Subject: Tracked bomb disposal robot, 300 a year

Hello,

We equip and maintain the vehicles of police bomb squads. We need a tracked bomb disposal robot with an arm, to inspect, lift and carry off suspect objects while the crew stays at a distance. We expect to take 300 a year. It's a premium product: crews trust it with their lives, and price comes after function.

It has to pass a 600 mm aisle and stand on an 800 mm shelf in our vans (chassis length; arm and antennas may overhang). Ready to go it should weigh 23.9 kg. It must climb 35 degree stairs with 180 mm steps, and drive at 8 km/h on level ground.

The arm must lift 4.54 kg at 1.1 m ahead of the tracks, and 13.61 kg close in. It should grip things up to 100 mm thick. The operator needs to watch the grip from above, and to raise the main camera to 1.6 m to look into vehicles.

If power or the radio link fails, everything must stop and stay where it is, load included. The robot must also fire a disruptor electrically. No single fault may fire it, and nothing may fire before a technician has made it ready by hand.

Our crews already own BB-2590 battery packs (28.8 V, 127 x 112 x 62 mm, 1.4 kg). It must run on these for 4 hours of normal work, and they must be changed without tools. It works in rain and mud, and gets dropped off kerbs and knocked about in vans. Our workshop must be able to swap a damaged arm without rewiring the chassis.

We know you as a precision machine shop with a small assembly crew. You have no welders, and money for a mould only where a piece is used at least twice in each robot.

Regards,
Equipment office

**Design reasoning**

**Stairs that are longer than the robot**

At 35 degrees and 180 mm a step, the nosings lie 180 / sin 35 = 314 mm apart. A track that always rests on two of them needs at least 628 mm of flat run. With wheels of 178 mm over the cleats, such a chassis comes to more than 800 mm, so one long fixed track loses. I take a wheelbase of 508 (686 overall) and add two flippers on the front axle, with their own belts. Lowered until their tips touch the ground, they reach 251 mm ahead and make the contact 759 mm long. Folded back, they add no length.

Width decides where the batteries go. Packs inside the hull would crowd out the drives or widen everything. A pack 112 high and 62 deep fits between the runs of a track, so each track loop holds one in a cradle. The hull stays 248 wide over its plates, the tracks 406, and the flippers 520.

For the climb I count on 27.5 kg of robot and 4.54 kg of load: 314 N x sin 35 = 180 N. Each side has a 300 W gearmotor of 14:1 and a toothed belt of 40/16, rated at 8 N m on the axle. At the belt's pitch radius of 81 mm the two sides pull 198 N, and 445 N at the 18 N m peak.

The flippers turn on one steel tube, 20 x 16, that runs inside both hollow axles. If the robot is about to tip forward, its whole weight stands on their tips: 314 N x 0.251 m = 79 N m. The 25 N m gearmotor gives 25 x 56/17 = 82 N m through a hardened spur pair, or about 80 after losses. A clutch slips at 100 N m, where the tube sees 108 MPa of shear between its pin holes. At their edges the stress is about four times that, and what the pins add has still to be worked out.

**An arm that also carries the eye**

Two links long enough for the reach would lift a camera to about 1.4 m, and a separate mast would need its own hoist and stowage. So there are three links: 554, 623 and 616 mm. The gripper sits at the second elbow, and the third link runs back from there to the camera head. The head looks down on the jaws, and with all links upright its tilt axis stands at 199 + 554 + 623 + 616 = 1,992 mm.

The turret stands over the front axle. In the middle of the wheelbase it would be steadier, but the arm would have to be 254 mm longer for the same reach. Folded, link 1 lies back over the hull, and link 2 passes beside it, 58 mm further out.

The load hangs 1,327 mm from the shoulder, 1,238 ahead of the tracks. It asks 44.5 N x 1.327 m = 59 N m. I allow 7.3 kg for links, gripper and head, which adds about 46 N m: 105 in all. Shoulder and elbow 1 have the same drive, each with a 6 N m gearmotor on a 45:1 hypoid set: 6 x 45 x 0.48 = 130 N m. An ordinary gear would waste less, but its brake would bear the whole load. This pair locks itself, if only just, as the limit is 0.5, so a small brake should do. Elbow 2 uses the same layout in a smaller size, rated at 34 N m; 13.61 kg at 150 mm asks 20.

The turret's worm also locks itself, though as narrowly. Its 30 N m is enough for the fully stretched, loaded arm on side slopes up to about 16 degrees (105 x sin 16 = 29), though the robot would tip before that arm pointed sideways. A tolerance ring in its wheel slips at 55 N m. Roll, fingers, tilt and pan use one size of small gearmotor with a brake. The fingers are parallelograms with 60 mm links, driven by one worm between two bronze wheels. At 10 N m each they press with at least 10 / 0.06 = 167 N, so 13.61 kg needs a friction of 0.4 on the rubber pads.

**A hull without welds, and few moulds**

A cast or moulded hull is ruled out, as there's one per robot. I mill a front housing and an electronics tray from 6061 and screw them between two laser-cut side plates of 7075, 4 mm thick and pocketed to 1.2. Foam gaskets, squeezed to metal stops, close housing and tray from above.

Wheels, cradles, upper belt guides and flipper guides occur two to eight times, so they are moulded in PA6, the toothed wheels with 30% glass, and the belts are rubber over aramid cords. Moulding asks for draft, and for thin walls with ribs. The toothed wheels' 22 curved spokes are the only suspension. The lower guides carry the robot on a stair's nosing, so they are milled from 7075 and anodised. Arm joints are milled and turned, and the tubes are sawn from 6061 and held by slit clamps, which need no tooling. The flipper pair is case-hardened; the roll and pan gears run hard pinions on tempered wheels.

I buy motors, hypoid sets, bearings, slip rings, encoders, cameras, radio and computer.

**Wires, stopping and firing**

All arm wiring runs inside tubes and hollow shafts, with slip rings at turret, roll and pan. A plug in the turret's post and another in the knee part the harness.

When the computer's heartbeat ends, a timer opens a master switch and a separate controller opens three relays; either alone cuts drives and arm. For firing, a safety pin holds the firing board's supply open until it's pulled by hand. Behind it an arm relay and a fire relay lie in series, each with its own controller. Until it's armed, the output posts are cut off and shorted together.

**Putting it together**

Drive modules with tensioned belts go into the front housing first, then side plates, tray and rear tube. Wheels, main belts and cradles follow. The clutch drops into mesh only when both axles are in; then the flipper tube slides through. Turret and joints are built and shimmed on the bench, and the arm is bolted on link by link. For service the turret camera is taken off and unplugged; behind it lie the shoulder's six screws and the harness plug, and the arm comes away.

**Check against the brief**

- Mass, 23.9 kg: missed. I estimate 27.5 kg, to be weighed, and the changes below add to it. The sums for climb, flippers, arm and tipping must then be done again, as the flippers have only 80 N m for 79. I have found no way yet to shed 3.6 kg and more: may it stay heavier, or what may it do without?
- Aisle and shelf: met, 520 wide and 686 long.
- Stairs: 198 N rated against 180 N, before belt losses. To be tested. That it won't tip backwards isn't shown: the centre of mass has to be worked out for the climb, with the arm laid forward.
- Speed: 1,860 deg/s x 81 mm = 2.6 m/s, or 9.4 km/h, on level ground. Met on paper. The packs give 20 A, so full torque ends at about 1.8 m/s.
- 4.54 kg at 1.1 m: met for torque, 105 against 130 N m. Against tipping, the flippers must be down, and the chassis's own centre of mass must lie at least 132 mm behind the front axle. I expect it to; a tilt test must show it. Sideways the robot would tip: even out to the edge of the lowered flippers' cleats, 314 N x 0.251 m gives only 79 N m. The arm must be drawn in before it swings. The computer must block every move of arm or flippers that comes near tipping or the flipper clutch's slip; how it senses the load has to be worked out.
- 13.61 kg close in: met for shoulder and elbows up to about 0.6 m ahead of the turret (133.5 N x 0.6 m = 80 N m, and less than 46 for the arm, against 130), with the flippers down. Near that reach the whole weight can come on the flippers' tips, 403 N x 0.251 m = 101 N m, and their clutch slips at 100. The computer must stop the arm short of that, at a reach still to be worked out and tested. The load must be gripped within 18 mm of the roll axis, as roll has 2.5 N m. Grip in the wet is to be tested. Friction wants a twofold margin, which is missed: it takes 2 x 10 = 20 N m a finger, from a stronger, heavier worm drive. Palm and roll spindle must grow for it, as the motor already fills the spindle.
- Jaws: met, 120 mm. Camera height: met, 1.99 m. View of the grip from above: met with link 3 raised, but the gripper then points down with it.
- Holding without power: missed at shoulder and elbow 1. Every driven axis has self-locking gears or a brake, to be tested under load, but shaking can free so narrow a lock as these two have: their motors need power-off brakes, and link 1 needs room for them, as only 18 mm are free between its driver boards. The turret isn't shown to hold either: its worm locks only at a friction above about 1.5 / 17 = 0.09, which grease and shaking can undercut, so its motor needs a brake too, and its driver board another place, as only 2 mm are free behind it.
- Stop and firing safety: designed as above, to be tested fault by fault.
- 4 hours: two packs hold 432 Wh, or 108 W on average. The electronics take about 30 W. To be tested on a real duty.
- Packs: they fit. Four captive screws a side turn by hand. Met with the flippers turned forward; folded back, they cover the doors. Flat packs can't turn them, so the computer must warn the operator to park them upright, which clears the doors and adds no length. It must do so when the servo drives read 28 V at standstill, or 3.5 V a cell; the test on a real duty must show that this is early enough.
- Rain, mud and knocks: hull, joints and head are sealed, but the fingers' worm and wheels run in the open palm. To be tested. Hard knocks on the arm: missed, for want of slip clutches. Drops off kerbs: open, as the loads on spokes and axles must first be calculated, then tried.
- Arm swap: met. No welds, and no mould for a single piece: met.
- Cost: not costed.
- 300 a year: not shown; the hours of machines and assembly crew have to be added up.

Three weak spots remain. Shoulder and elbows have no slip clutch, so a hard knock goes into their teeth: each needs one that holds its drive's peak (160 N m, at elbow 2 50), with slip torque and room still to be worked out. I know of no catalogue motor of 22 x 72 mm with brake, encoder and controller inside; it must be built to order or grow longer. And the power board's diodes run near 120 °C at 20 A by my estimate, which needs a test.

The model that follows has none of these changes yet. It stays unreleased until the mass is agreed, the tipping guard, brakes, slip clutches and stronger fingers are in, the open sums are done, and the tests above are passed.

design.py (build123d, millimetres) builds the pieces and their assembly, and ends with product, the parts list, where each made piece names the folder of its shop programs. Its other words: bodies: what moves as one, the first standing still; joins: how the copies of a body hold; joints: a tree, each at 0 in the pose drawn; loops: pins that close a linkage; couples: gears, screws, belts and cables; cables: drawn only; order: each copy with the way it comes from, and how far; show: about six seconds of the product at work; yearly: how many are made in a year; spec: the ratings, loads, sizes and flows of such a product; lead: screwed in along its way; drives: what moves each axis; tools: tool points with their payload; tolerances: datums, sizes and fits that matter, by piece. Part 1 of 6:

FILE: design.py
"""Tracked bomb disposal robot with two flippers, a three-link arm, a parallel gripper and a pan and tilt camera head."""
import math
from functools import cache
from types import SimpleNamespace as Sizes

from build123d import *

# ---------------------------------------------------------------- pose
FLIPPER_ANGLE = 16  # above the forward horizontal
LINK1_ANGLE, LINK2_ANGLE, LINK3_ANGLE = 27.2, 3.9, 30.8  # of the tubes, above the rearward horizontal
FINGER_ANGLE, PAN_ANGLE, VISOR_ANGLE = 65, 16, 116

# ---------------------------------------------------------------- shop standards
PITCH = {2: 0.4, 2.5: 0.45, 3: 0.5, 4: 0.7, 5: 0.8, 6: 1, 8: 1.25, 10: 1.5, 12: 1.75}  # ISO 261
CLEAR = {2: 2.4, 2.5: 2.9, 3: 3.4, 4: 4.5, 5: 5.5, 8: 8.4}  # ISO 273
HEAD = {2: 3.8, 2.5: 4.5, 3: 5.5, 4: 7, 5: 8.5, 8: 13}  # ISO 4762
LEAD = 0.5  # lead-in chamfers
SLIP, TIGHT = 0.05, 0.08  # a slip fit's play and a press fit's interference
PIN_FIT, JOURNAL_FIT = 0.02, 0.01  # interference of ground pins, and of worm and pinion in their bearings
SEAT = {d: d - (0.01 if d < 30 else 0.02) for d in (14, 16, 19, 23, 24, 26, 27, 28, 36, 37, 42, 58)}  # ISO 286 N7, for the outer rings of bearings
RUN, LOOSE = 0.15, 0.3  # play in a polymer bush, and in a drawn tube or a moulding
NEEDLE_PLAY, SHIM_T = 0.04, 0.5  # a hardened journal in its needle bearing; shims are picked in steps of 0.02 round this size
O_GROOVE = (0.8, 1.4)  # depth and width, for an O-ring of 1 mm
DRAFT, SPOKE_DRAFT = 0.6, 1  # mouldings, degrees

# ---------------------------------------------------------------- running gear; sizes named _Y are distances from the centre plane
AXLE_Z, WHEELBASE = 89, 508
TRACK_Y, TRACK_W = 165, 76
FLIPPER_Y, FLIPPER_W, FLIPPER_L = 235, 50, 257.2  # the centre distance of the flipper belt
CARCASS, TOOTH_H, LUG_H, LUG_W, RIB_H, RIB_W = 2.2, 2.5, 6, 9, 4, 2.6
INNER_LUG = (3.2, 2)  # foot and tip of the lugs on the hull's side: slim, so that the mould's halves lean on each other between them
CORD, CORD_INSET, CORD_TAIL = (0.8, 1.5), 1, 6  # the aramid tension cords lie between these heights in the carcass
TRACK_PITCH, TRACK_TEETH, FLIPPER_TEETH, WHEEL_TEETH = 12.7, 120, 68, 40
CORD_H = sum(CORD) / 2  # the pitch line: the teeth are spaced along the cords, which are as long round a wheel as on a run
LAND_R, TIP_LAND_R = round(WHEEL_TEETH * TRACK_PITCH / (2 * math.pi) - CORD_H, 1), 25.5  # inner face of the belts round the wheels and round the tip idlers
TRACK_CLEATS, FLIPPER_CLEATS, FLIPPER_CLEAT_H = 24, 20, 6.1
WHEEL_W, HALF_WHEEL_W, WEB_T = 56, 20.5, 4
SPOKES, SPOKE_T = 22, 2.1
SPOKE_LINE = [(24, 0), (50, 3), (75.3, -17)]  # radius and angle along a spiral spoke
NAVE_D, NAVE_BORE, RIM_BORE, RIM_FACE_BORE = 52, 47, 150.6, 134
AXLE_D, HUB_PCD, HUB_FLANGE_D, HUB_FLANGE_T = 30, 37, 45, 6
LIMITER_D, WHEEL_WASHER_T = 6, 1.5  # metal sleeves in the webs take the screws' clamp and pass the torque
SHAFT_D, SHAFT_BORE, SHAFT_Y, SHAFT_PIN_D = 20, 16, 259, 6  # the flippers' torque tube
BUSH_D, BUSH_L, AXLE_BORE, AXLE_LAND_D = 23, 15, 26, 35
AXLE_END_Y = TRACK_Y + WEB_T / 2 + 4
FLIPPER_PLATE_T, FLIPPER_HUB_D, FLIPPER_PCD, FLIPPER_PIN_Y, FLIPPER_BEARING_Y = 3, 25, 35, 245, 248.5
FLIPPER_FLANGE_T, FLIPPER_DOWEL, FLIPPER_DOWEL_ANGLES = 5, (4, 10), (30, 150, 210, 330)  # dowels between the screws carry the torque from the hub's flange into the plate
CLIP = Sizes(groove=23.9, width=1.3, t=1.2, back=3, lug=4.4, lugs=12.2, gap=4.2, hole=2, y=FLIPPER_BEARING_Y + 7)  # DIN 471, 25 x 1.2
SNAP_RING = Sizes(groove=38.2, width=1.6, t=1.5, bore=33.6, lip=2)  # SB 37: it shuts the outer flipper wheel's bearing in
IDLER_D, IDLER_BEARING, IDLER_BEARING_Z, IDLER_SLOT = 2 * (TIP_LAND_R - TOOTH_H), (8, 16, 5), (4.5, 15.5), 5  # the axle is clamped in a slot that tensions the belt
IDLER_AXLE_D, IDLER_END = IDLER_BEARING[0], IDLER_BEARING_Z[1] + IDLER_BEARING[2]
SHOE_FROM, SHOE_L, SHOE_H, SHOE_RIBS, SHOE_SCREWS = 60, 164, 20, 6, 53  # the flipper guides along the belt's run
SHOE_RAMP, GUIDE_RAMP = (16, 7), (19, 8)  # length and rise at both ends of flipper and track guides: the teeth of a belt that is pushed in ride up them
STUB_D, STUB_BEARING_Y, STUB_BOLT_M, AXLE_WASHER = 12, (140, 180), 8, (8.4, 16, 2.5)
TENSION_SLOT, DRAW_BOLT_Y = (-11, 4), 97  # the rear axle slides forward to take the belt, and two bolts draw it back
REAR_TUBE_D, REAR_TUBE_BORE, PLUG_L = 30, 26, 28
WEB_Y = TRACK_Y - WEB_T / 2
INNER_WHEEL_Y = FLIPPER_Y - 2.5 - HALF_WHEEL_W
OUTER_WHEEL_Y = FLIPPER_Y + 2.5 + HALF_WHEEL_W
OUTER_WEB_T, OUTER_WEB_BORE = OUTER_WHEEL_Y - CLIP.y, 34.5  # the circlip goes in through this bore

# ---------------------------------------------------------------- hull
HULL_Y, PLATE_T, PLATE_R, SKIN = 120, 4, 73, 1.2
PLATE_Y = HULL_Y + PLATE_T
BELLY_Z, RIM_Z, TRAY_Z = 43, 128, 73
NOSE_X, NOSE_R, HULL_X, TRAY_X = -46, 38, 205, 480
END_WALL, COVER_T, GUARD_T, GUARD_Y = 3, 1, 1, 108
FOAM_T, GASKET_T, DECK_STOP_D, COVER_STOP_D = 1.5, 1, 8, 5  # bosses round the screws stop the closed-cell gaskets at two thirds
CORNER_R = 8.5  # left by the long cutter in deep pockets
FLOOR = Sizes(t=1.6, start=-13, rib=2, height=5.5, bays=(5, 4))  # a grid of ribs stiffens the front housing's floor
NOSE_RIB_Y, GUARD_SCREW_Z, GUARD_TOP, GUARD_TAIL = 82, (86, 103), 114, 20
DECK_SCREWS = [(x, s * y) for x, y in ((-39, NOSE_RIB_Y), (197, 113)) for s in (-1, 1)]
TRAY_BOSS_X, TRAY_BOSS_Z, POST_Z = (222, 343, 464), 53, 51.5
COVER_SCREWS = [(x, s * 114.5) for x in TRAY_BOSS_X for s in (-1, 1)] + [(HULL_X + 5.5, 0), (TRAY_X - 5.5, 0)]
LOOM_Y, LOOM_Z, LOOM_D = 34, 59, 20  # two ways from the front housing into the tray
SOCKET_Y, SOCKET_Z = (-50, 0, 50), 100  # payload sockets, M12 x 1
# Places on a side plate: x, and height above the axles.
PILLAR_AT = [(50, 33), (50, -33), (136, 0)]
HOUSING_AT = [(197, -33), (197, 17)]
TRAY_AT = [(x, TRAY_BOSS_Z - AXLE_Z) for x in TRAY_BOSS_X]
BAR_AT = [(547, -9), (565, -9)]
CRADLE_AT = [(x, h) for x in (120, 400) for h in (-42, 42)]
RADIO_AT = [(320, 20), (380, 20)]
RAIL_AT = [(356, 66), (415, 66)]
NOSE_BUTTONS_AT = [(-64, 8), (-61, -19)]
PLATE_RIBS, PLATE_RIB_H, PLATE_SPINE = [(41, 59), (188, 231), (329, 357), (450, 478)], -14, 17  # they tie the lower rim, and the guide on it, to the hull's screws
CRADLE_X = 260
PACK_CABLE_AT = (CRADLE_X, -30)
AXLE_SEAT, REAR_SEAT, FLIPPER_SEAT = SEAT[42], SEAT[24], 37 - TIGHT / 2  # for bearings 6806, 6901 and 6805; the last is bored in its moulding
HOLDER_D, HOLDER_FLANGE_D, HOLDER_PCD, HOLDER_T, HOLDER_RING_Y = 48, 64, 56, 4.5, 118.4

# ---------------------------------------------------------------- track and flipper drives
BULKHEAD_Y, BULKHEAD_T, BELT_Y, BELT_W, OUTER_BEARING_Y = 88, 8, 106, 15, 116
PILLAR_D, HOLLOW_DOWEL = 11, (CLEAR[4], 8, 8)  # a bulkhead stands on three pillars, dowelled to the hull
PULLEY_TEETH, MOTOR_PULLEY_TEETH, BELT_TEETH, BELT_PITCH = 40, 16, 70, 5  # HTD 5M
TRACK_MOTOR_X, MOTOR_SLOT = 103.2, (-1, 1.5)  # the centre distance of that belt, and how far the motor slides to take it and to tension it
AXLE_FLAT = 14
FLIPPER_GEARS = Sizes(module=1.25, wheel=56, pinion=17, width=24, web=4, rim_bore=60)
FLIPPER_MOTOR_X = FLIPPER_GEARS.module * (FLIPPER_GEARS.wheel + FLIPPER_GEARS.pinion) / 2
BRACKET_Y, BRACKET_T, BRACKET_AT = 34, 6, [(59, 27.5), (59, -27.5)]
GEAR_Y, CLUTCH_FACE_Y, CLUTCH_PIN_Y, CLUTCH_PILOT, CLUTCH_PCD, CLUTCH_SCREWS = 50, 69, 46, 30, 41, 8
PINION_TEETH_Y, PINION_PIN_Y = (GEAR_Y - 0.5, GEAR_Y + FLIPPER_GEARS.width + 0.5), 77.5
PINION_NEEDLES, PINION_NEEDLES_Y, PINION_BOSS_D = (18, 24, 12), 37, 46  # the flipper pinion runs between this bearing and one in the bulkhead
FLIPPER_READER_X = -22

# Planetary gearmotors: diameter, length, shaft, pilot, and four front threads m on a circle pcd
TRACK_MOTOR = Sizes(d=46, length=84, shaft=10, reach=26, pilot=26, pcd=36, m=4)
FLIPPER_MOTOR = Sizes(d=42, length=120, shaft=12, reach=48, pilot=26, pcd=35, m=4)
LARGE_MOTOR = Sizes(d=32, length=118, shaft=8, reach=20, pilot=17, pcd=26, m=3)
MEDIUM_MOTOR = Sizes(d=26, length=85, shaft=6, reach=16, pilot=13, pcd=21, m=2.5)
SMALL_MOTOR = Sizes(d=22, length=72, shaft=6, reach=13, pilot=12, pcd=17, m=2)
MOTOR_THREAD, MOTOR_PILOT_L, MOTOR_FLAT, SLED_SCREWS = 7, 1.5, 0.5, [(-7, 0), (7, 0)]
BROACH_PILOT = 4.9  # for the 6 mm shafts

# ---------------------------------------------------------------- battery cradles
CRADLE_L, CRADLE_H, CRADLE_WALL, CRADLE_Y, CRADLE_MIDDLE = 310, 117, 1.8, 197, 45
CRADLE_EAR = Sizes(t=3, root=20, tip=9)  # the door's end screws stand on ears, outside the rear wheel's face, so that the wheel has all its travel
PACK, PACK_X, PACK_Y = (127, 112, 62), 349, 130  # BB-2590
PACK_SOCKET, PACK_PLUG, PACK_PAD, HAND_NOTCH = (22, 8), (26, 14), (44, 80, 10), 68  # the notch lets the plug in, and a hand round the pack's end
DOOR_L, DOOR_H, DOOR_T, DOOR_SCREW_X, VENT_X, VENT_D = 344, (-62, 72), 1.5, 160.5, 139, 26  # from the cradle's middle
DOOR_Y, DOOR_FOAM_T, DOOR_STOP_D, DOOR_KNOB = 199, 3, 6.4, (9, 2.5)  # the door lies on four stops, with its gasket squeezed by a third
DOOR_SLOT, CRADLE_SLOT = 4.8, 4.4  # the screws that lie far apart stand in slots, which take up the moulding's shrinkage
LATCH_W, LATCH_T, LATCH_SCREW_H = 84, 2.5, 53
EYELET_AT, EYELET_D = (-163.5, 63), 12
GAUGE, GAUGE_H, CATCH, CATCH_H = (44, 26), 34, (26, 11), 12
GUIDE_L, GUIDE_H, GUIDE_WALL, GUIDE_RIBS, GUIDE_SCREW_H, GUIDE_SCREW_X = 368, (62, LAND_R - LUG_H - 0.2), 1.8, 14, 66, (-147, 0, 147)
GUIDE_DEPTH = DOOR_Y - PLATE_Y - 1
LOWER_GUIDE = Sizes(floor=1.2, ramp_t=2, ribs=12, pitch=29, rib=1.2, height=11, foot=3, heel=13.5, screw=5.5)
LOWER_GUIDE_X = [k * LOWER_GUIDE.pitch for k in range(-5, 6, 2)]

# ---------------------------------------------------------------- electronics in the tray
POWER_BOARD, POWER_AT = (110, 84), (290, -50)
THERMAL_PAD, THERMAL_PAD_T, THERMAL_PAD_AT = (28, 36), 1, (POWER_AT[0] + 23, POWER_AT[1] - 22)  # as squeezed under that board's diodes and master switch
COMPUTER, COMPUTER_AT = (104, 146), (408, 20)
SERVO, SERVO_AT = (30, 62), [(248, 62), (284, 62), (320, 62)]
# The power board's sockets lie along its edges: where each one's mouth is, and the way it looks, in degrees from +x.
POWER_PLUGS = Sizes(packs=[(-30, -42, -90), (-55, -19, 180)], servos=[(x, 42, 90) for x in (-10, 10, 28)], logic=(55, -26, 0), heartbeat=(54, -11, 0), arm=[(-55, 22, 180), (-55, 5, 180)])
SOCKET_PEG = Sizes(d=3, behind=4.65)  # of the arm's Micro-Fit 3.0 sockets
BOARD_T, BOARD_INSET = 1.6, 4
DRIVER_BOARD, DRIVER_HOLES, SLED_FOOT, SLED_TOP = (26, 64), 57, 7, -4
DRIVER_PLUGS = Sizes(halls=(-7.9, -28), encoder=(7.9, -28), motor=(0, -19.5), feed=(0, 3.5), onward=(0, 21.5))  # the last three are the mouths of flat sockets, plugged along the board

# ---------------------------------------------------------------- rear bar and payloads
BAR_X, BAR_Z, ANTENNA_X = (542, 570), (72, 94), 556
WHIP_Y, MESH_Y, STUB_ANTENNA_Y, STUB_ANTENNA_L = 110, 84, 42, 42
WHIP, MESH_WHIP, WHIP_STUD, STUB_STUD = Sizes(length=351, lean=26), Sizes(length=349, lean=31, turn=-16), 31, 7
RADIO_X, RADIO_W, RADIO_Z = (298, 415), 58, (78, 146)
RADIO_LEAD, RADIO_LEAD_D = (345, 48), 3.5
RAIL_X, RAIL_H, RAIL_T = (215, 448), 14, 6
MODULE_X, MODULE_W, MODULE_H, MODULE_GRIP = (122, 202), 60, 32, 20
MODULE_SCREWS = [(x, s * 24) for x in (128, 196) for s in (-1, 1)]
MODULE_CABLE_X, GPS_AT = 160, (166, -8)

# ---------------------------------------------------------------- PG7 gland that seals the radio's lead in the tray's cover
CABLE_GLAND_HOLE, CABLE_GLAND_PITCH = 12.7, 1.27
CABLE_GLAND_D = 12.5  # entry thread, major diameter
CABLE_GLAND_TL = 8  # length of the entry thread, from the hexagon
CABLE_GLAND_RING = 1  # sealing ring under the hexagon, squeezed
CABLE_GLAND_S = 15  # spanner size of body and dome nut
CABLE_GLAND_H = 21  # height above the panel, tightened
CABLE_GLAND_HEX = 5.0  # top of the body's hexagon above the panel
CABLE_GLAND_NECK = 12.3  # neck inside the dome nut
CABLE_GLAND_SEAL = 9.5  # outside of the seal
CABLE_GLAND_CMAX = 6.5  # thickest cable
CABLE_GLAND_NS = 18  # spanner size of the locknut
CABLE_GLAND_NT = 5  # thickness of the locknut
CABLE_GLAND_PANEL = 2

# ---------------------------------------------------------------- arm base and turret
DECK_Z, DECK_EDGE_Z, DECK_FLAT_Y, LIP_X, LIP_Z, BROW_X = 154, 146, 45, -53, 110, -37
DECK_FOOT_Z = RIM_Z + GASKET_T
DRIVE_CAMERA = Sizes(x=(-49, -31), y=65, w=20, z=(134, 152), lead_x=-36)
SLEW = Sizes(d=40, outer=65, width=10, z=142)  # crossed roller bearing
TURRET_D, TURRET_Z, TURRET_PCD, TURRET_BORE = 72, 157.3, 31, 22.2
TURRET_RING, TURRET_DOWEL = (56, 1.5), (4, 40)  # its O-ring and its two dowels
TURRET_GLAND = Sizes(neck=56.5, z=(152.3, 153.9), collar=58.6, ring_z=152.85, lead=0.8, lead_angle=20)  # the ring rides on the spindle's neck through a lead-in into the deck
TURRET_WORM = Sizes(module=1.5, d=17, teeth=44, width=12, length=26, run_out=3.5, backlash=0.1)
SLIP_BAND, TURRET_FOOT_Z, HUB_NECK_D = (50, 52), 130, 46  # the tolerance ring on which the worm wheel slips in a knock, and the hub inside it
WORM_Y = -(TURRET_WORM.d + TURRET_WORM.module * TURRET_WORM.teeth) / 2
WORM_Z, WORM_FRONT_X, WORM_REAR_X, WORM_END_X, WORM_SOCKET = 126, -22, 23, 37, 8.5
WORM_BEARING, WORM_FLANGE, WORM_PRELOAD = (10, 26, 8), (28, 13.5), 0.02  # the shim between bearing and flange is picked this much over its gap
ANVIL_WAY, CASE_END_WALL = 16, 3  # through it an anvil backs the inner ring of the far bearing while the worm is pressed in; a plug then shuts it
CASE_Z, CASE_TOP, CASE_D, CASE_BORE, CASE_BOSS_W = 111, 141, 77, 71, 35
KEEPER_D, KEEPER_Z, SLEW_LIP_D, TURRET_READER_X = 73, 137.5, 59, 31
KEEPER_WEB_Z = SLEW.z - 0.5  # the clamp twists the keeper, so its web is as deep as the slew bearing's inner ring allows
CASE_SCREWS = [(-29, 33), (29, 33), (44, -8), (-35, -27)]
CASE_FACE = CASE_TOP - 0.4  # case and keeper stand off the deck, so that the pull of their screws clamps the slew bearing
CASE_DOWEL, CASE_DOWEL_AT, KEEPER_PIN, KEEPER_PIN_Y = (3, 8), [(-36.5, 25), (38, 18)], (2.5, 6), 35.2  # they stand in the deck and keep case and keeper from turning
POST_W, POST_R, POST_BORE, POST_FLANGE_D = 32, 24, 40, 68
SHOULDER_Z = 199
HOOD_L = 4  # the lips over the windows of the turret and gripper cameras
TURRET_CAMERA = Sizes(x=(-32, 28), y=(-90, -36), z=(181, 217), neck=34, pcd=20)
TURRET_FACE = Sizes(size=(45, 29.6), lens=(12, 16), leds=[(-17 + 4.6 * c + 2.3 * (r % 2), 4.4 * (r - 2)) for r in range(5) for c in range(4)])  # across and up, seen from the front

# ---------------------------------------------------------------- links; the offsets are a tube's distance below a joint's axis
LINK1_L, LINK2_L, LINK3_L = 554, 623, 616
LINK1_Y, LINK2_Y, LINK3_Y = 61, 119, 62
TUBE_WALL, COLLAR_WALL, SLIT = 1.5, 3, 2
CAP_T, NOSE_L, RECESS, LID_T, CAP_RING_Z, DOG = 4, 7, 2, 2, 3.5, (6, 8)
# A joint lies along z from its open face
LARGE = Sizes(drum=82, length=56, edge=8, tube=44, offset=18, tube_z=31, neck_x=50, collar=30, cross_x=70,
              room=70, room_z=39, cap_pcd=76, cap_m=2.5, cap_z=7, main=(45, 58, 7), seal=55, far=(20, 42, 8), chamber=62,
              bore=14, stem=24, nose_pcd=30, nose_m=5, nose_tap=11.5, gear=(68, 46), gear_z=9, web=5, gear_pcd=35, gear_m=5, dowel=(5, 26), dowel_pcd=34, ratio=45,
              pinion=14.5, pinion_x=15, needles=(15, 23, 12), needles_x=35, thrust=(15, 28, 4.75), thrust_collar=3.5, tail=(12, 16, 10),
              flange=34, flange_l=18, way_r=18.7, way_d=5, reader_x=-26, motor=LARGE_MOTOR)
SMALL = Sizes(drum=58, length=44, edge=6, tube=38, offset=8, tube_z=22, neck_x=34, collar=24, cross_x=53.5,
              room=48, room_z=28, cap_pcd=52.6, cap_m=2, cap_z=7, main=(30, 42, 7), seal=37, far=(12, 28, 7), chamber=41,
              bore=8, stem=15, nose_pcd=21, nose_m=4, nose_tap=8.5, gear=(46, 29), gear_z=8, web=3, gear_pcd=22, gear_m=3, dowel=(3, 22), dowel_pcd=22, ratio=40,
              pinion=9.5, pinion_x=11, needles=(10, 14, 10), needles_x=24.5, thrust=(10, 24, 4.75), thrust_collar=2.5, tail=(10, 14, 10),
              flange=28, flange_l=16, way_r=15.6, way_d=4, reader_x=-16, motor=MEDIUM_MOTOR)
for j in (LARGE, SMALL):  # along the pinion: needle bearing, shim, thrust bearing, collar, thrust bearing, shim, and the motor's flange with the tail bearing
    j.thrust_x = [j.needles_x + j.needles[2] + SHIM_T + k * (j.thrust[2] + j.thrust_collar) for k in (0, 1)]
    j.flange_x = j.thrust_x[1] + j.thrust[2] + SHIM_T
    j.lip_z = j.room_z + j.far[2] + SHIM_T
KNEE = Sizes(d=50, length=42, edge=4, tube_z=22, offset=-4, bore=40, floor=6)  # link 2's plain end at elbow 1; its y points up
# A keyed connector in the turret's post and one in the knee part the harness between the links; its plug passes a joint's hollow shaft
HARNESS_SOCKET, HARNESS_PLUG, HARNESS_NOSE, POST_SOCKET_Z, KNEE_SOCKET_X = (22, 10), (11, 12), (8, 6), 177, 23
BLEND_R = 3.2  # where a neck meets its drum
TUBE3 = Sizes(tube=32, collar=24, z=9, start=100, end=484, bore=20)
PAD_AT, PAD_TURN, BUMPER_Z = (128, 482), 180, 28  # rubber pads along tube 2 and on the drums

# ---------------------------------------------------------------- gripper, in link 3's frame
GRIP_X, GRIP_Y, GRIP_Z, CHIN = (-28, 88), (9, 92), (-8, 38), (18, -19)
GRIP_ROOM_X, GRIP_FAR_WALL, GRIP_COVER_T, NOSE_PLATE_T = (-14, 80), 7, 6, 8
ROLL_Y, ROLL_Z, ACCESSORY_AT, STAY_X = 51, 16, (26, 20), 70
ROLL_GEARS = Sizes(module=0.8, wheel=40, pinion=24, width=5.4)
ROLL_CENTRES = ROLL_GEARS.module * (ROLL_GEARS.wheel + ROLL_GEARS.pinion) / 2
GRIP_COVER_SCREWS = [(-21, 32), (-21, -12), (84, 33), (84, -3)]
NOSE_SCREWS = [(y, z) for y in (17, 80) for z in (0, 32)]
EYE = Sizes(x=(22, 40, 84), w=44, z=(50, 86), lead=(72, ROLL_Y - 11), screws=[(29, ROLL_Y - 17), (29, ROLL_Y + 17)])  # camera and lamp on the gripper
# On the roll axis, x toward the elbow.
SPINDLE_D, SPINDLE_FLAT, SPINDLE_X, SPINDLE_FLANGE_D, FINGER_MOTOR_X = 25, 12.1, (-41, 66), 36, -36
SPINDLE_WINDOW = ((37, 47), 10)  # between finger motor and slip ring: their plug and its spare lead go in through it
PALM_T, PALM_SCREWS = 8.5, [(-6, 13.5), (6, 13.5)]
OUTER_PIVOT, INNER_PIVOT, FINGER_LINK_L, DRIVE_PIN_R = (-60, 20), (-78, 7), 60, 10
FINGER_LINK_W, CRANK_W, FINGER_LINK_T, FINGER_PIN_D, FINGER_PIN_L = 8, 11, 3, 4, 24
FINGER_WORM = Sizes(module=1, d=10, teeth=30, width=7, length=10, socket=7.7, backlash=0.2)
FINGER_THRUST, FINGER_THRUST_Z, FINGER_WORM_TIP = (4, 14, 4), 11, 18  # a needle thrust bearing between two race washers takes the grip from the worm into the palm
WRIST_FUSE, WRIST_FUSE_AT = (24, 8, 8), (40, 72, GRIP_Z[0] + 2.5)
FINGER_L, FINGER_H, SPUR_H, PAD_T, PAD_TEETH = 84, 22, 3, 3, 6
KNUCKLE = (OUTER_PIVOT[0] - INNER_PIVOT[0], OUTER_PIVOT[1] - INNER_PIVOT[1])

# ---------------------------------------------------------------- fork, about the tilt axis
TILT_Z = 17  # above elbow 2, in link 3's frame
FORK_X, FORK_W, FORK_Z, FORK_EDGE, FORK_COVER_T = (-126, -86), 92, (-19, 11), 6, 6
PRONG_Y, PRONG_R = (35.5, 44.5), 18
FORK_SCREWS = [(s * 41, z) for s in (-1, 1) for z in (-13, 5)]
CAN_D, CAN_Y, CAN_Z, CAN_X, CAN_NOSE_D, CAN_LOCK_X, TILT_MOTOR_X = 24, 23, -4, (-110, -19, -13.8), 11, -107.3, -33
CAN_SOCKET, CAN_FLOOR_X, CAN_SCREW_X = 21.5, -27, -30.6  # a nose closes each can over the motor's screws
TILT_PINION_BEARING = (8, 19, 6)  # in the nose, between the pinion's collar and a circlip: it takes the thrust both ways
TILT_CLIP = Sizes(groove=7.6, width=0.9, t=0.8, back=1.5, lug=3.2, lugs=6.6, gap=1.8, hole=1.2)  # DIN 471, 8 x 0.8
BARREL_D, BARREL_Y, BARREL_FLAT, CUP_D, TILT_BEARING = 35, 13, 14, 32, (20, 27, 4)
CUP_RIM, TILT_FLANGE, POST_LOCK_Z = (34, 1.5), (28.5, 0.8), 9
POST_LOCK = Sizes(length=8, tip=1, seat=5, pilot=1.6, draw=0.2)  # ISO 4027 M4 x 8; its seat in the post lies higher by draw
TILT_STUB = Sizes(d=8, flat=3.3, y=(27, 33))  # carries the tilt gear
PAN_BEARING, PAN_BEARING_Z, PAN_TENON, PAN_SEAT, PAN_BORE = (20, 36, 8), 27, 18, 16, 12.5
PAN_GEARS = Sizes(module=1, teeth=25, width=6, z=40, backlash=0.04)  # straight teeth
PAN_GEAR_FIT = 0.06  # interference of the steel gear on its hollow aluminium post
PAN_CENTRES = PAN_GEARS.module * PAN_GEARS.teeth

# ---------------------------------------------------------------- head, about the tilt axis
HEAD_L, HEAD_W, HEAD_Z, HEAD_FLOOR_Z = 96, 84, (39, 131), 36
HEAD_SCREWS = [(s * 44.5, t * 38.5) for s in (-1, 1) for t in (-1, 1)]
BRIDGE_Z, BRIDGE_SCREWS, ZOOM_SCREWS = (48, 53), [(-25, -10), (25, -10), (-25, 22), (25, 22)], [(-10, -24), (10, -24)]
ZOOM = Sizes(x=(-42, 37), y=(-35, 7), z=(68, 116), lens=(-16, 92))
BEZEL_T, BEZEL_Z, WINDOW, GLASS_T = 6, 79.5, 68, 3
BEZEL_SCREWS = [p for a in (-39, 39) for b in (-24, 24) for p in ((a, BEZEL_Z + b), (b, BEZEL_Z + a))]
LED_BOARD, LED_AT, LED_PITCH = (28, 58), (15, 82), (6, 6.4)
LAMP_PLUG = (0, -22)
LEDS = [((c - 1.5 + (r % 2 - 0.5) / 2) * LED_PITCH[0], (r - 3.5) * LED_PITCH[1]) for r in range(8) for c in range(4)]
VISOR_PIVOT, VISOR_T, VISOR_L, VISOR_TAIL, VISOR_BEND_R, VISOR_OPEN = (-44, 126), 1.5, 92, 4, 1.5, 130
SHELL_SCREW_Z = (50, 82)  # under the visor's pivot
VISOR_GAP = HEAD_L / 2 + BEZEL_T + VISOR_PIVOT[0]
VISOR_PIN_D, VISOR_SPRING = 4, 0.7  # the shoulders of its screws leave the wave washers this much room
FIRING = Sizes(x=(-36, 48), w=16, z=(39, 120), screws=[(x, z) for x in (-30, 30) for z in (46, 113)], knob_x=-2, pin_x=21, seam_x=24, posts=(98, 76), lead=(22, 60), room_z=(51, 106), wall=5, ledge=0.8)
# The safety pin stands in a drained well and presses a switch open, which is screwed down on the well's floor and closes it
PIN_L, PIN_HOLE, PIN_BUSH, PIN_WELL, PIN_BOSS, PIN_DRAIN_D = 12, 5.15, (10, 8), (9.2, 16), (13, 24), 2
INTERLOCK = Sizes(m=6, shank=10, flange=8, flats=5.5, head=2.5, plunger=3)
FIRING_BOARD, FIRING_BOARD_AT = (44, 50), (-9, 78.5)
FIRING_PLUGS = Sizes(mouth=21, feed=18, posts=3, interlock=-9)  # along the edge that looks to the rear

X, Y, Z = Vector(1, 0, 0), Vector(0, 1, 0), Vector(0, 0, 1)
ADD, CUT = Mode.ADD, Mode.SUBTRACT
UP, DOWN = (Align.CENTER, Align.CENTER, Align.MIN), (Align.CENTER, Align.CENTER, Align.MAX)
SIDES = (-1, 1)  # left, right


# ================================================================ features
def polar(r, angle):
    return r * math.cos(math.radians(angle)), r * math.sin(math.radians(angle))


def spots(out, points):
    """Places on a face that looks along out."""
    return [Plane(p, z_dir=out).location for p in points]


def bolt_circle(pcd, count, z, out=Z, start=0, at=(0, 0)):
    return spots(out, [Vector(*at, z) + Vector(polar(pcd / 2, start + k * 360 / count)) for k in range(count)])


def sunk(places, depth):
    return [p * Pos(0, 0, -depth) for p in places]


def drill(places, d, depth):
    with Locations(*places):
        Cylinder(d / 2, depth, align=DOWN, mode=CUT)


def tap(places, m, depth):
    """A blind thread, drilled three pitches deeper."""
    drill(places, m, depth)
    drill(places, m - PITCH[m], depth + 3 * PITCH[m])


def counterbore(seats, m, grip, above):
    drill(seats, CLEAR[m], grip)
    drill(sunk(seats, -above), HEAD[m] + 0.5, above)


def countersink(places, m, depth):
    """For ISO 10642."""
    drill(places, CLEAR[m], depth)
    with Locations(*places):
        Cone(m / 2, 1.12 * m, 0.62 * m, align=DOWN, mode=CUT)


def seat(place, d, depth):
    """A bore with a lead-in."""
    drill([place], d, depth)
    with Locations(place):
        Cone(d / 2, d / 2 + LEAD, LEAD, align=DOWN, mode=CUT)


def d_bore(place, d, flat, depth):
    """A bore with a flat on +x."""
    with BuildSketch(Plane(place)) as bore:
        Circle(d / 2)
        split(bisect_by=Plane.YZ.offset(flat), keep=Keep.BOTTOM)
    extrude(bore.sketch, -depth, Plane(place).z_dir, mode=CUT)


def shaft_socket(place, g, depth):
    """Broached to slide on a gearmotor's shaft and its flat, with a lead-in, and room for the chips."""
    d_bore(place, g.shaft + SLIP, (g.shaft + SLIP) / 2 - MOTOR_FLAT, depth)
    drill([place], BROACH_PILOT, depth + 0.7)
    with Locations(place):
        Cone(BROACH_PILOT / 2, BROACH_PILOT / 2 + 1, 1, align=DOWN, mode=CUT)


def ring_groove(d, z):
    """Corners of an O-ring's groove in a pilot, for section."""
    depth, (a, b) = O_GROOVE[0], span(O_GROOVE[1], z)
    return (d, a), (d - 2 * depth, a), (d - 2 * depth, b), (d, b)


def rod(start, way, d, length, mode=ADD):
    with Locations(*spots(way, [start])):
        Cylinder(d / 2, length, align=UP, mode=mode)


def outline(plane, corners):
    """A closed sketch through corners (u, v); a third number rounds that corner."""
    area = sum(a[0] * b[1] - a[1] * b[0] for a, b in zip(corners, [*corners[1:], corners[0]]))
    with BuildSketch(plane) as sketch:
        Polygon(*[c[:2] for c in corners[::1 if area > 0 else -1]], align=None)
        for u, v, r in (c for c in corners if len(c) > 2):
            fillet(sketch.vertices().sort_by_distance((u, v, 0))[0], r)
    return sketch.sketch


def section(*corners):
    """The half section of a turned piece through corners (diameter, z); a third number chamfers that corner."""
    line, points = [Vector(c[0] / 2, c[1]) for c in corners], []
    for k, (corner, here) in enumerate(zip(corners, line)):
        near = (line[k - 1], line[(k + 1) % len(line)])
        points += [here + (n - here).normalized() * corner[2] for n in near] if len(corner) > 2 else [here]
    return outline(Plane.XZ, [(p.X, p.Y) for p in points])


def plan(z):
    return Plane.XY.offset(z)


def flank(y):
    """The XZ plane at y, looking toward -y."""
    return Plane.XZ.offset(-y)


def front(x):
    return Plane.YZ.offset(x)


def block(x, y, z, r=0, along="z", mode=ADD):
    """A box over three spans, its edges along one axis rounded."""
    x, y, z = sorted(x), sorted(y), sorted(z)
    plane, u, v, w = {"x": (front(x[0]), y, z, x), "y": (flank(y[1]), x, z, y), "z": (plan(z[0]), x, y, z)}[along]
    with BuildSketch(plane) as sketch:
        with Locations((sum(u) / 2, sum(v) / 2)):
            RectangleRounded(u[1] - u[0], v[1] - v[0], r) if r else Rectangle(u[1] - u[0], v[1] - v[0])
    extrude(sketch.sketch, w[1] - w[0], mode=mode)


def pocket(x, y, z, r, along="z"):
    block(x, y, z, r, along, CUT)


def span(width, middle=0):
    return middle - width / 2, middle + width / 2


def corners_of(size, at=(0, 0), inset=BOARD_INSET):
    return [(at[0] + s * (size[0] / 2 - inset), at[1] + t * (size[1] / 2 - inset)) for s in SIDES for t in SIDES]


def gear_outline(module, teeth, z, turn=0, backlash=0.12):
    """Involute teeth of 20 degrees, one of them at the angle turn."""
    pitch_r = module * teeth / 2
    base, root, tip = pitch_r * math.cos(math.radians(20)), pitch_r - 1.25 * module, pitch_r + module
    involute = lambda r: math.tan(math.acos(min(base / r, 1))) - math.acos(min(base / r, 1))
    half = lambda r: math.degrees((math.pi * module / 2 - backlash) / (2 * pitch_r) + involute(pitch_r) - involute(r))
    low = max(base, root)
    radii = (low, (low + tip) / 2, tip)
    with BuildSketch(plan(z)) as sketch:
        with BuildLine():
            for k in range(teeth):
                a, step = turn + k * 360 / teeth, 360 / teeth
                for s in SIDES:
                    ThreePointArc(*[polar(r, a + s * half(r)) for r in radii])
                    if low > root:
                        Line(polar(root, a + s * half(low)), polar(low, a + s * half(low)))
                Line(polar(tip, a - half(tip)), polar(tip, a + half(tip)))
                Line(polar(root, a + half(low)), polar(root, a + step - half(low)))
        make_face()
    return sketch.sketch


def worm_wheel_teeth(w, turn=0):
    """Right-hand teeth at the worm's lead angle, about z = 0."""
    twist = math.degrees(w.width * (w.module / w.d) / (w.module * w.teeth / 2))
    face = gear_outline(w.module, w.teeth, -w.width / 2, turn - twist / 2, w.backlash).face()
    return Solid.extrude_linear_with_rotation(face, (0, 0, 0), (0, 0, w.width), twist)


def worm_thread(w, run_out=0):
    """One right-hand start along z, with a gap on +x at z = 0. run_out: a chamfer that blunts the thread's ends."""
    lead, slope = math.pi * w.module, math.tan(math.radians(20))
    flanks = [(w.d / 2 + h, lead / 4 + h * slope) for h in (-1.25 * w.module, 1.2 * w.module)]
    gap = outline(Plane.XZ, [(r, -z) for r, z in flanks] + flanks[::-1]).face()
    one_turn = Solid.sweep(gap, Wire([Edge.make_helix(lead, lead, w.d / 2)]), is_frenet=True)
    turns = math.ceil(w.length / 2 / lead + 0.5)
    with BuildPart() as thread:
        Cylinder(w.d / 2 + w.module, w.length, rotation=(0, 0, 40))
        if run_out:
            chamfer(thread.edges().filter_by(GeomType.CIRCLE), run_out)
        for k in range(-turns, turns):
            add(Pos(0, 0, k * lead) * one_turn, mode=CUT)
    return thread.part


def loop(r1, r2, centres):
    """A belt round two wheels: its length, and the place at s along it, anticlockwise from behind the first wheel, x outward."""
    a = math.asin((r1 - r2) / centres)
    first, run, second = r1 * (math.pi / 2 + a), centres * math.cos(a), r2 * (math.pi / 2 - a)
    length = 2 * (first + run + second)

    def place(s):
        s %= length
        way, s = (1, s) if s <= length / 2 else (-1, length - s)
        if s < first:
            angle = math.pi + s / r1
            x, y = r1 * math.cos(angle), r1 * math.sin(angle)
        elif s < first + run:
            angle = 1.5 * math.pi + a
            x, y = r1 * math.cos(angle) + (s - first) * math.cos(a), r1 * math.sin(angle) + (s - first) * math.sin(a)
        else:
            angle = 1.5 * math.pi + a + (s - first - run) / r2
            x, y = centres + r2 * math.cos(angle), r2 * math.sin(angle)
        return Location((x, way * y, 0), (0, 0, way * math.degrees(angle)))

    return length, place


def two_circles(r1, r2, centres, z):
    """The outline that a belt takes round two circles."""
    a = math.degrees(math.asin((r1 - r2) / centres))
    (x1, y1), (x2, y2) = polar(r1, 90 - a), polar(r2, 90 - a)
    with BuildSketch(plan(z)) as sketch:
        with BuildLine():
            ThreePointArc((x1, y1), (-r1, 0), (x1, -y1))
            ThreePointArc((centres + x2, y2), (centres + r2, 0), (centres + x2, -y2))
            for s in SIDES:
                Line((x1, s * y1), (centres + x2, s * y2))
        make_face()
    return sketch.sketch


def belt_inside(r1, r2, centres, teeth, phase, tooth, z):
    """The opening of a toothed belt; tooth: (along the belt, outward) for each corner of one tooth."""
    length, place = loop(r1, r2, centres)
    points = [(place((k + phase) * length / teeth + u) * Pos(h, 0, 0)).position for k in range(teeth) for u, h in tooth]
    return outline(plan(z), [(p.X, p.Y) for p in points])


def grooved(r, teeth, depth, mouth, bottom, z):
    """The rim of a toothed wheel, a tooth on +x."""
    shape = [(r, -mouth / 2), (r - depth, -bottom / 2), (r - depth, bottom / 2), (r, mouth / 2)]
    return outline(plan(z), [polar(q, (k + 0.5) * 360 / teeth + math.degrees(u / r)) for k in range(teeth) for q, u in shape])


def lean(height, angle=DRAFT):
    return abs(height) * math.tan(math.radians(angle))


# ================================================================ standard parts
@cache
def make_screw(standard):
    kind, size = standard.split()
    m, length = (float(v) for v in size.lstrip("M").split("x"))
    tip = [(0, -length), (m, -length, 0.12 * m)]
    top, key = {"ISO4762": (m, 0.8 * m), "ISO7380": (0.55 * m, 0.62 * m), "ISO10642": (0, 0.62 * m), "ISO4026": (0, 0.5 * m)}[kind]
    head = {"ISO4762": [(m, 0), (HEAD.get(m), 0), (HEAD.get(m), top, 0.1 * m)], "ISO10642": [(m, -0.62 * m), (2.24 * m, 0)], "ISO4026": [(m, 0)]}
    dome = [(m, 0), (1.9 * m, 0), (1.9 * m, 0.15 * top), (1.6 * m, 0.6 * top), (m, top)]
    with BuildPart() as screw:
        revolve(section(*tip, *head.get(kind, dome), (0, top)), Axis.Z)
        with BuildSketch(plan(top)):
            RegularPolygon(key / 2, 6, major_radius=False)
        extrude(amount=-0.5 * m, mode=CUT)
    return screw.part


@cache
def make_nut(m, flats, height, collar=0):
    """A collar holds a nylon insert."""
    with BuildPart() as nut:
        with BuildSketch():
            RegularPolygon(flats / 2, 6, major_radius=False)
            Circle(m / 2, mode=CUT)
        extrude(amount=height)
        if collar:
            revolve(section((m, height), (0.94 * flats, height), (0.8 * flats, height + collar), (m, height + collar)), Axis.Z)
    return nut.part


@cache
def make_insert():
    """M3 x 5, for melting in."""
    with BuildPart() as insert:
        revolve(section((3, -5), (4, -5), (4, 0), (3, 0)), Axis.Z)
    return insert.part


@cache
def make_o_ring(bore, cord):
    with BuildPart() as ring:
        Torus((bore + cord) / 2, cord / 2)
    return ring.part

def make_circlip(clip):
    r = clip.groove / 2
    with BuildPart() as ring:
        with BuildSketch():
            with Locations((0, 0.2 * clip.back)):
                Circle(r + 0.8 * clip.back)
            with Locations((0, -r - 2)):
                Rectangle(clip.lugs, 8)
            Circle(r + clip.lug, mode=Mode.INTERSECT)
            Circle(r, mode=CUT)
            with Locations((0, -r - 2)):
                Rectangle(clip.gap, 8, mode=CUT)
        extrude(amount=clip.t)
        drill(spots(Z, [(s * (clip.lugs + clip.gap) / 4, -r - 0.41 * clip.lug, clip.t) for s in SIDES]), clip.hole, clip.t)
    return ring.part


def make_snap_ring():
    g = SNAP_RING
    with BuildPart() as ring:
        revolve(section((g.bore, -g.t), (g.groove, -g.t), (g.groove, 0), (g.bore, 0)), Axis.Z, 340)
    return ring.part


@cache
def make_ring(bore, d, height):
    """Washers, spacers, bushes and encoder rings."""
    with BuildPart() as ring:
        revolve(section((bore, 0), (d, 0), (d, height), (bore, height)), Axis.Z)
    return ring.part


@cache
def make_pin(d, length):
    """ISO 2338, or hardened to ISO 8734."""
    with BuildPart() as pin:
        revolve(section((0, 0), (d, 0, d / 10), (d, length, d / 10), (0, length)), Axis.Z)
    return pin.part


@cache
def make_inner_ring(d, outer, width):
    with BuildPart() as ring:
        track = d + 0.36 * (outer - d)
        revolve(section((d, 0, 0.2), (track, 0), (track, width), (d, width, 0.2)), Axis.Z)
    return ring.part


@cache
def make_outer_ring(d, outer, width, flange=None):
    """With its balls and both seals."""
    with BuildPart() as ring:
        track, lip = d + 0.36 * (outer - d) + 0.1, d + 0.66 * (outer - d)
        start = [(flange[0], 0), flange, (outer, flange[1])] if flange else [(outer, 0, 0.2)]
        revolve(section((lip, 0), *start, (outer, width, 0.2), (lip, width), (lip, width - 0.4), (track, width - 0.4), (track, 0.4), (lip, 0.4)), Axis.Z)
    return ring.part


def make_needles(bore, d, width):
    """A needle bearing without an inner ring, or a thrust cage on its washer: both run on the hardened shaft."""
    return make_ring(bore + NEEDLE_PLAY, d, width)


@cache
def make_seal(d, outer, width):
    with BuildPart() as seal:
        revolve(section((d + 1.5, 0), (outer, 0), (outer, width - 0.3), (outer - 2, width - 0.3), (outer - 2, 1), (d + 3, 1), (d + 2, width - 1), (d, width - 1.2)), Axis.Z)
    return seal.part


@cache
def make_grommet(bore, d, length):
    """A sleeve under z = 0, with a lip; without a bore, a plug."""
    with BuildPart() as grommet:
        revolve(section((bore, -length), (d, -length, 0.3), (d, 0), (d + 3, 0), (d + 3, 1, 0.3), (bore, 1)), Axis.Z)
    return grommet.part


def cable_gland_helper(s, z, h):
    with BuildPart() as hexagon:
        with Locations((0, 0, z)):
            Cylinder(0.578 * s, h, align=(Align.CENTER, Align.CENTER, Align.MIN))
        chamfer(hexagon.faces().sort_by(Axis.Z)[-1].edges(), 0.05 * s)
        with BuildSketch(Plane.XY.offset(z)):
            RegularPolygon(s / 2, 6, major_radius=False)
        extrude(amount=h, mode=Mode.INTERSECT)
    return hexagon.part


def make_cable_gland_body():
    r, top, end = CABLE_GLAND_D / 2, 0.66 * CABLE_GLAND_H, CABLE_GLAND_RING - CABLE_GLAND_TL
    with BuildPart() as body:
        add(cable_gland_helper(CABLE_GLAND_S, CABLE_GLAND_RING, CABLE_GLAND_HEX - CABLE_GLAND_RING))
        with BuildSketch(Plane.XZ):  # entry thread below, neck for the dome nut above
            Polygon((0, end), (r - 0.7, end), (r, end + 0.7), (r, CABLE_GLAND_RING + 0.5), (CABLE_GLAND_NECK / 2, CABLE_GLAND_RING + 0.5), (CABLE_GLAND_NECK / 2, top), (0, top), align=None)
        revolve(axis=Axis.Z)
        with BuildSketch(Plane.XZ):  # cable bore, and the pocket of the seal
            Polygon((0, -CABLE_GLAND_TL - 1), (CABLE_GLAND_CMAX / 2 + 0.4, -CABLE_GLAND_TL - 1), (CABLE_GLAND_CMAX / 2 + 0.4, CABLE_GLAND_HEX), (CABLE_GLAND_SEAL / 2, CABLE_GLAND_HEX), (CABLE_GLAND_SEAL / 2, top + 1), (0, top + 1), align=None)
        revolve(axis=Axis.Z, mode=Mode.SUBTRACT)
    return body.part


def make_cable_gland_seal():
    with BuildPart() as seal:
        with BuildSketch(Plane.XZ):
            Polygon((CABLE_GLAND_CMAX / 2, CABLE_GLAND_HEX), (CABLE_GLAND_SEAL / 2 - 0.05, CABLE_GLAND_HEX), (CABLE_GLAND_SEAL / 2 - 0.05, 0.7 * CABLE_GLAND_H), (CABLE_GLAND_CMAX / 2 + 0.6, 0.93 * CABLE_GLAND_H), (CABLE_GLAND_CMAX / 2, 0.93 * CABLE_GLAND_H), align=None)
        revolve(axis=Axis.Z)
        with BuildSketch():  # the sealing ring under the hexagon
            Circle(CABLE_GLAND_S / 2)
            Circle(CABLE_GLAND_D / 2 + 0.1, mode=Mode.SUBTRACT)
        extrude(amount=CABLE_GLAND_RING)
    return seal.part


def make_cable_gland_dome_nut():
    low, mouth = CABLE_GLAND_HEX + 1, CABLE_GLAND_CMAX / 2 + 0.7
    with BuildPart() as nut:
        add(cable_gland_helper(CABLE_GLAND_S, low, 0.64 * CABLE_GLAND_H - low))
        with BuildSketch(Plane.XZ):  # the rounded dome
            with BuildLine():
                Polyline((0, low), (0.48 * CABLE_GLAND_S, low), (0.48 * CABLE_GLAND_S, 0.7 * CABLE_GLAND_H))
                RadiusArc((0.48 * CABLE_GLAND_S, 0.7 * CABLE_GLAND_H), (mouth + 0.5, CABLE_GLAND_H), -0.42 * CABLE_GLAND_S)
                Polyline((mouth + 0.5, CABLE_GLAND_H), (0, CABLE_GLAND_H), (0, low))
            make_face()
        revolve(axis=Axis.Z)
        with BuildSketch(Plane.XZ):  # thread, then the cone that squeezes the seal
            Polygon((0, low - 1), (CABLE_GLAND_NECK / 2 + 0.05, low - 1), (CABLE_GLAND_NECK / 2 + 0.05, 0.67 * CABLE_GLAND_H), (CABLE_GLAND_SEAL / 2, 0.7 * CABLE_GLAND_H + 0.1), (mouth, 0.93 * CABLE_GLAND_H), (mouth, CABLE_GLAND_H + 1), (0, CABLE_GLAND_H + 1), align=None)
        revolve(axis=Axis.Z, mode=Mode.SUBTRACT)
    return nut.part


def make_cable_gland_locknut():
    with BuildPart() as nut:
        add(cable_gland_helper(CABLE_GLAND_NS, CABLE_GLAND_PANEL, CABLE_GLAND_NT), rotation=(180, 0, 0))
        Cylinder(CABLE_GLAND_D / 2 + 0.05, 4 * CABLE_GLAND_H, mode=Mode.SUBTRACT)
    return nut.part


def motor_screws(g, z=0):
    return bolt_circle(g.pcd, 4, z, start=45)


def sled_screws(g):
    return spots(-Z, [(x, y, -g.length) for x, y in SLED_SCREWS])


def make_gearmotor(g):
    """Gearhead, motor and encoder, behind z = 0."""
    with BuildPart() as case:
        joint, step = -0.42 * g.length, g.d - 1
        revolve(section((0, -g.length), (g.d, -g.length, 0.5), (g.d, joint - 3), (step, joint - 3), (step, joint), (g.d, joint), (g.d, 0, 0.3), (g.pilot, 0),
                        (g.pilot, MOTOR_PILOT_L), (g.shaft + 0.1, MOTOR_PILOT_L), (g.shaft + 0.1, -6.1), (0, -6.1)), Axis.Z)
        drill(motor_screws(g), g.m, MOTOR_THREAD)
        if g in (LARGE_MOTOR, MEDIUM_MOTOR):
            drill(sled_screws(g), 2.5, 6)
    return case.part


def make_gearmotor_shaft(g):
    with BuildPart() as shaft:
        revolve(section((0, -6), (g.shaft, -6), (g.shaft, g.reach, 0.3), (0, g.reach)), Axis.Z)
        if g is FLIPPER_MOTOR:
            rod((-g.shaft, 0, PINION_PIN_Y - BRACKET_Y), X, 4, 2 * g.shaft, CUT)
        else:
            block((g.shaft / 2 - MOTOR_FLAT, g.shaft), span(g.shaft), (3, g.reach), mode=CUT)
    return shaft.part


def motor_face(g, face, thickness, sink):
    """Pilot bore and screw holes in a wall that a gearmotor stands against; face: the motor's own place."""
    rod(face.position, Plane(face).z_dir, g.pilot + 0.1, thickness, CUT)
    counterbore([face * p for p in motor_screws(g, thickness - sink)], g.m, thickness - sink, sink)


@cache
def make_slip_ring_body(d, length, stub):
    with BuildPart() as body:
        revolve(section((0, 0), (d, 0, 0.3), (d, length, 0.3), (stub + 0.1, length), (stub + 0.1, length - 6.1), (0, length - 6.1)), Axis.Z)
    return body.part


@cache
def make_slip_ring_stub(length, stub, reach):
    with BuildPart() as core:
        revolve(section((0, length - 6), (stub, length - 6), (stub, length + reach, 0.3), (0, length + reach)), Axis.Z)
    return core.part


def make_reader(reach):
    """An encoder's read head, its screw at the origin and its chip reach along x."""
    with BuildPart() as reader:
        block((-3.5, 3.5), span(10), (0, 2), 1)
        block((0, reach + 2), span(8), (0.6, 2), 1)
        drill(spots(Z, [(0, 0, 2)]), CLEAR[2], 2)
    return reader.part


def make_pad(x, y, z, r=0):
    """Cameras, lamps, windows and foam that are plain blocks."""
    with BuildPart() as pad:
        block(span(x), span(y), (0, z), r)
    return pad.part


def make_camera(x, y, z, lens):
    with BuildPart() as camera:
        block(span(x), span(y), (0, z - 3), 2)
        revolve(section((0, z - 3), (lens, z - 3), (lens, z), (lens - 2, z), (lens - 4, z - 1), (0, z - 1)), Axis.Z)
    return camera.part


# ================================================================ hull
def floor_bays(start, end, count):
    """Equal spans with a rib between them."""
    pitch = (end - start + FLOOR.rib) / count
    return [(start + k * pitch, start + (k + 1) * pitch - FLOOR.rib) for k in range(count)]


def make_front_housing():
    inner, rib_z, floor_z = HULL_Y - END_WALL, BELLY_Z + FLOOR.height, BELLY_Z + FLOOR.t
    post_x, post_y, rear = HULL_X - 15, inner - 11, HULL_X - 2  # the rear corners stay solid for their screws
    with BuildPart() as housing:
        extrude(outline(flank(HULL_Y), [(NOSE_X, BELLY_Z, NOSE_R), (HULL_X, BELLY_Z), (HULL_X, RIM_Z), (NOSE_X, RIM_Z)]), 2 * HULL_Y)
        for x, z in ((-34, 57), (-30, 52.5), (-24, rib_z)):  # the floor steps down inside the nose
            pocket((x, post_x), span(2 * inner), (z, RIM_Z), CORNER_R)
        pocket((100, rear), span(2 * post_y), (rib_z, RIM_Z), CORNER_R)
        for x0, x1 in floor_bays(FLOOR.start, rear, FLOOR.bays[0]):
            for y0, y1 in floor_bays(-inner, inner, FLOOR.bays[1]):
                pocket((x0, min(x1, post_x)), (y0, y1), (floor_z, rib_z), CORNER_R)
                if x1 > post_x:
                    pocket((x0, x1), (max(y0, -post_y), min(y1, post_y)), (floor_z, rib_z), CORNER_R)
        for bay in ((-inner, -NOSE_RIB_Y - 6), span(2 * NOSE_RIB_Y - 12), (NOSE_RIB_Y + 6, inner)):
            for x, z in ((NOSE_X + 2, 78), (NOSE_X + 3.5, 71), (NOSE_X + 5.5, 66), (NOSE_X + 8, 61.5)):
                pocket((x, 0), bay, (z, RIM_Z), CORNER_R)
        with Locations(*[(x, y, RIM_Z) for x, y in DECK_SCREWS]):
            Cylinder(DECK_STOP_D / 2, GASKET_T, align=UP)
        tap(spots(Z, [(x, y, DECK_FOOT_Z) for x, y in DECK_SCREWS]), 5, 11.5)
        tap(guard_screws(NOSE_X), 3, 6)
        for s in SIDES:
            seat(spots(s * Y, [(0, s * HULL_Y, AXLE_Z)])[0], HOLDER_D, END_WALL)
            drill(on_side(s, PILLAR_AT, HULL_Y), HOLLOW_DOWEL[1] + SLIP, END_WALL)
            tap(on_side(s, HOUSING_AT, HULL_Y), 4, 9)
        drill(spots(X, [(HULL_X, s * LOOM_Y, LOOM_Z) for s in SIDES]), LOOM_D, 2)
        drill(payload_sockets(), 12.2, 2)
    return housing.part


def on_side(s, points, y):
    return spots(s * Y, [(x, s * y, AXLE_Z + h) for x, h in points])


def guard_screws(x):
    return spots(-X, [(x, s * NOSE_RIB_Y, z) for s in SIDES for z in GUARD_SCREW_Z])


def payload_sockets():
    return spots(X, [(HULL_X, y, SOCKET_Z) for y in SOCKET_Y])


def make_nose_guard():
    with BuildPart() as guard:
        top, tail = GUARD_TOP, NOSE_X + NOSE_R + GUARD_TAIL
        extrude(outline(flank(GUARD_Y), [(NOSE_X - GUARD_T, top), (NOSE_X - GUARD_T, BELLY_Z - GUARD_T, NOSE_R + GUARD_T), (tail, BELLY_Z - GUARD_T),
                                         (tail, BELLY_Z), (NOSE_X, BELLY_Z, NOSE_R), (NOSE_X, top)]), 2 * GUARD_Y)
        drill(guard_screws(NOSE_X - GUARD_T), CLEAR[3], 2 * GUARD_T)
    return guard.part


def make_deck_gasket():
    with BuildPart() as gasket:
        block((NOSE_X, HULL_X), span(2 * HULL_Y), (0, FOAM_T), 2)
        pocket((NOSE_X + 14, HULL_X - 15), span(2 * HULL_Y - 12), (0, FOAM_T), 4)
        pocket((NOSE_X + 6, 0), span(124), (0, FOAM_T), 4)
        drill(spots(Z, [(x, y, FOAM_T) for x, y in DECK_SCREWS]), DECK_STOP_D, FOAM_T)
        drill([Pos(DRIVE_CAMERA.lead_x, DRIVE_CAMERA.y, FOAM_T)], 10, FOAM_T)
    return gasket.part


def tray_posts():
    return corners_of(POWER_BOARD, POWER_AT) + corners_of(COMPUTER, COMPUTER_AT) + [(x, y + s * (SERVO[1] / 2 - BOARD_INSET)) for x, y in SERVO_AT for s in SIDES]


def make_tray():
    room, wall, boss = (BELLY_Z + 1.5, TRAY_Z), 2.5, 11
    with BuildPart() as tray:
        block((HULL_X, TRAY_X), span(2 * HULL_Y), (BELLY_Z, TRAY_Z))
        pocket((HULL_X + boss, TRAY_X - boss), span(2 * (HULL_Y - boss)), room, 5.5)
        for a, b in zip(TRAY_BOSS_X, TRAY_BOSS_X[1:]):
            pocket((a + 6, b - 6), span(2 * (HULL_Y - wall)), room, 5.5)
        for s in SIDES:
            pocket((HULL_X + wall, TRAY_X - wall), (s * 6, s * (HULL_Y - boss)), room, 5.5)
        with Locations(*[(x, y, room[0]) for x, y in tray_posts()]):
            Cylinder(3.5, POST_Z - room[0], align=UP)
        for (x, y), size in [(at, (12, SERVO[1])) for at in SERVO_AT] + [(COMPUTER_AT, (40, 40))]:  # lands that take their heat into the hull
            block(span(size[0], x), span(size[1], y), (room[0], POST_Z), 3)
        block(*map(span, THERMAL_PAD, THERMAL_PAD_AT), (room[0], POST_Z - THERMAL_PAD_T), 3)  # the power board's land
        with Locations(*[(x, y, TRAY_Z) for x, y in COVER_SCREWS]):
            Cylinder(COVER_STOP_D / 2, GASKET_T, align=UP)
        tap(spots(Z, [(x, y, POST_Z) for x, y in tray_posts()]), 3, 5.3)
        tap(spots(Z, [(x, y, TRAY_Z + GASKET_T) for x, y in COVER_SCREWS]), 3, 8)
        for s in SIDES:
            tap(on_side(s, TRAY_AT, HULL_Y), 4, 7.3)
            drill(on_side(s, [PACK_CABLE_AT], HULL_Y), 8, wall)
        drill(spots(-X, [(HULL_X, s * LOOM_Y, LOOM_Z) for s in SIDES]), LOOM_D, wall)
    return tray.part


def make_tray_gasket():
    with BuildPart() as gasket:
        block((HULL_X, TRAY_X), span(2 * HULL_Y), (0, FOAM_T), 2)
        pocket((HULL_X + 11, TRAY_X - 11), span(2 * HULL_Y - 22), (0, FOAM_T), 5)
        drill(spots(Z, [(x, y, FOAM_T) for x, y in COVER_SCREWS]), COVER_STOP_D, FOAM_T)
    return gasket.part


def make_tray_cover():
    with BuildPart() as cover:
        block((HULL_X + 0.5, TRAY_X), span(2 * HULL_Y - 1), (0, COVER_T), 2)
        drill(spots(Z, [(x, y, COVER_T) for x, y in COVER_SCREWS]), CLEAR[3], COVER_T)
        drill([Pos(*RADIO_LEAD, COVER_T)], CABLE_GLAND_HOLE, COVER_T)
    return cover.part
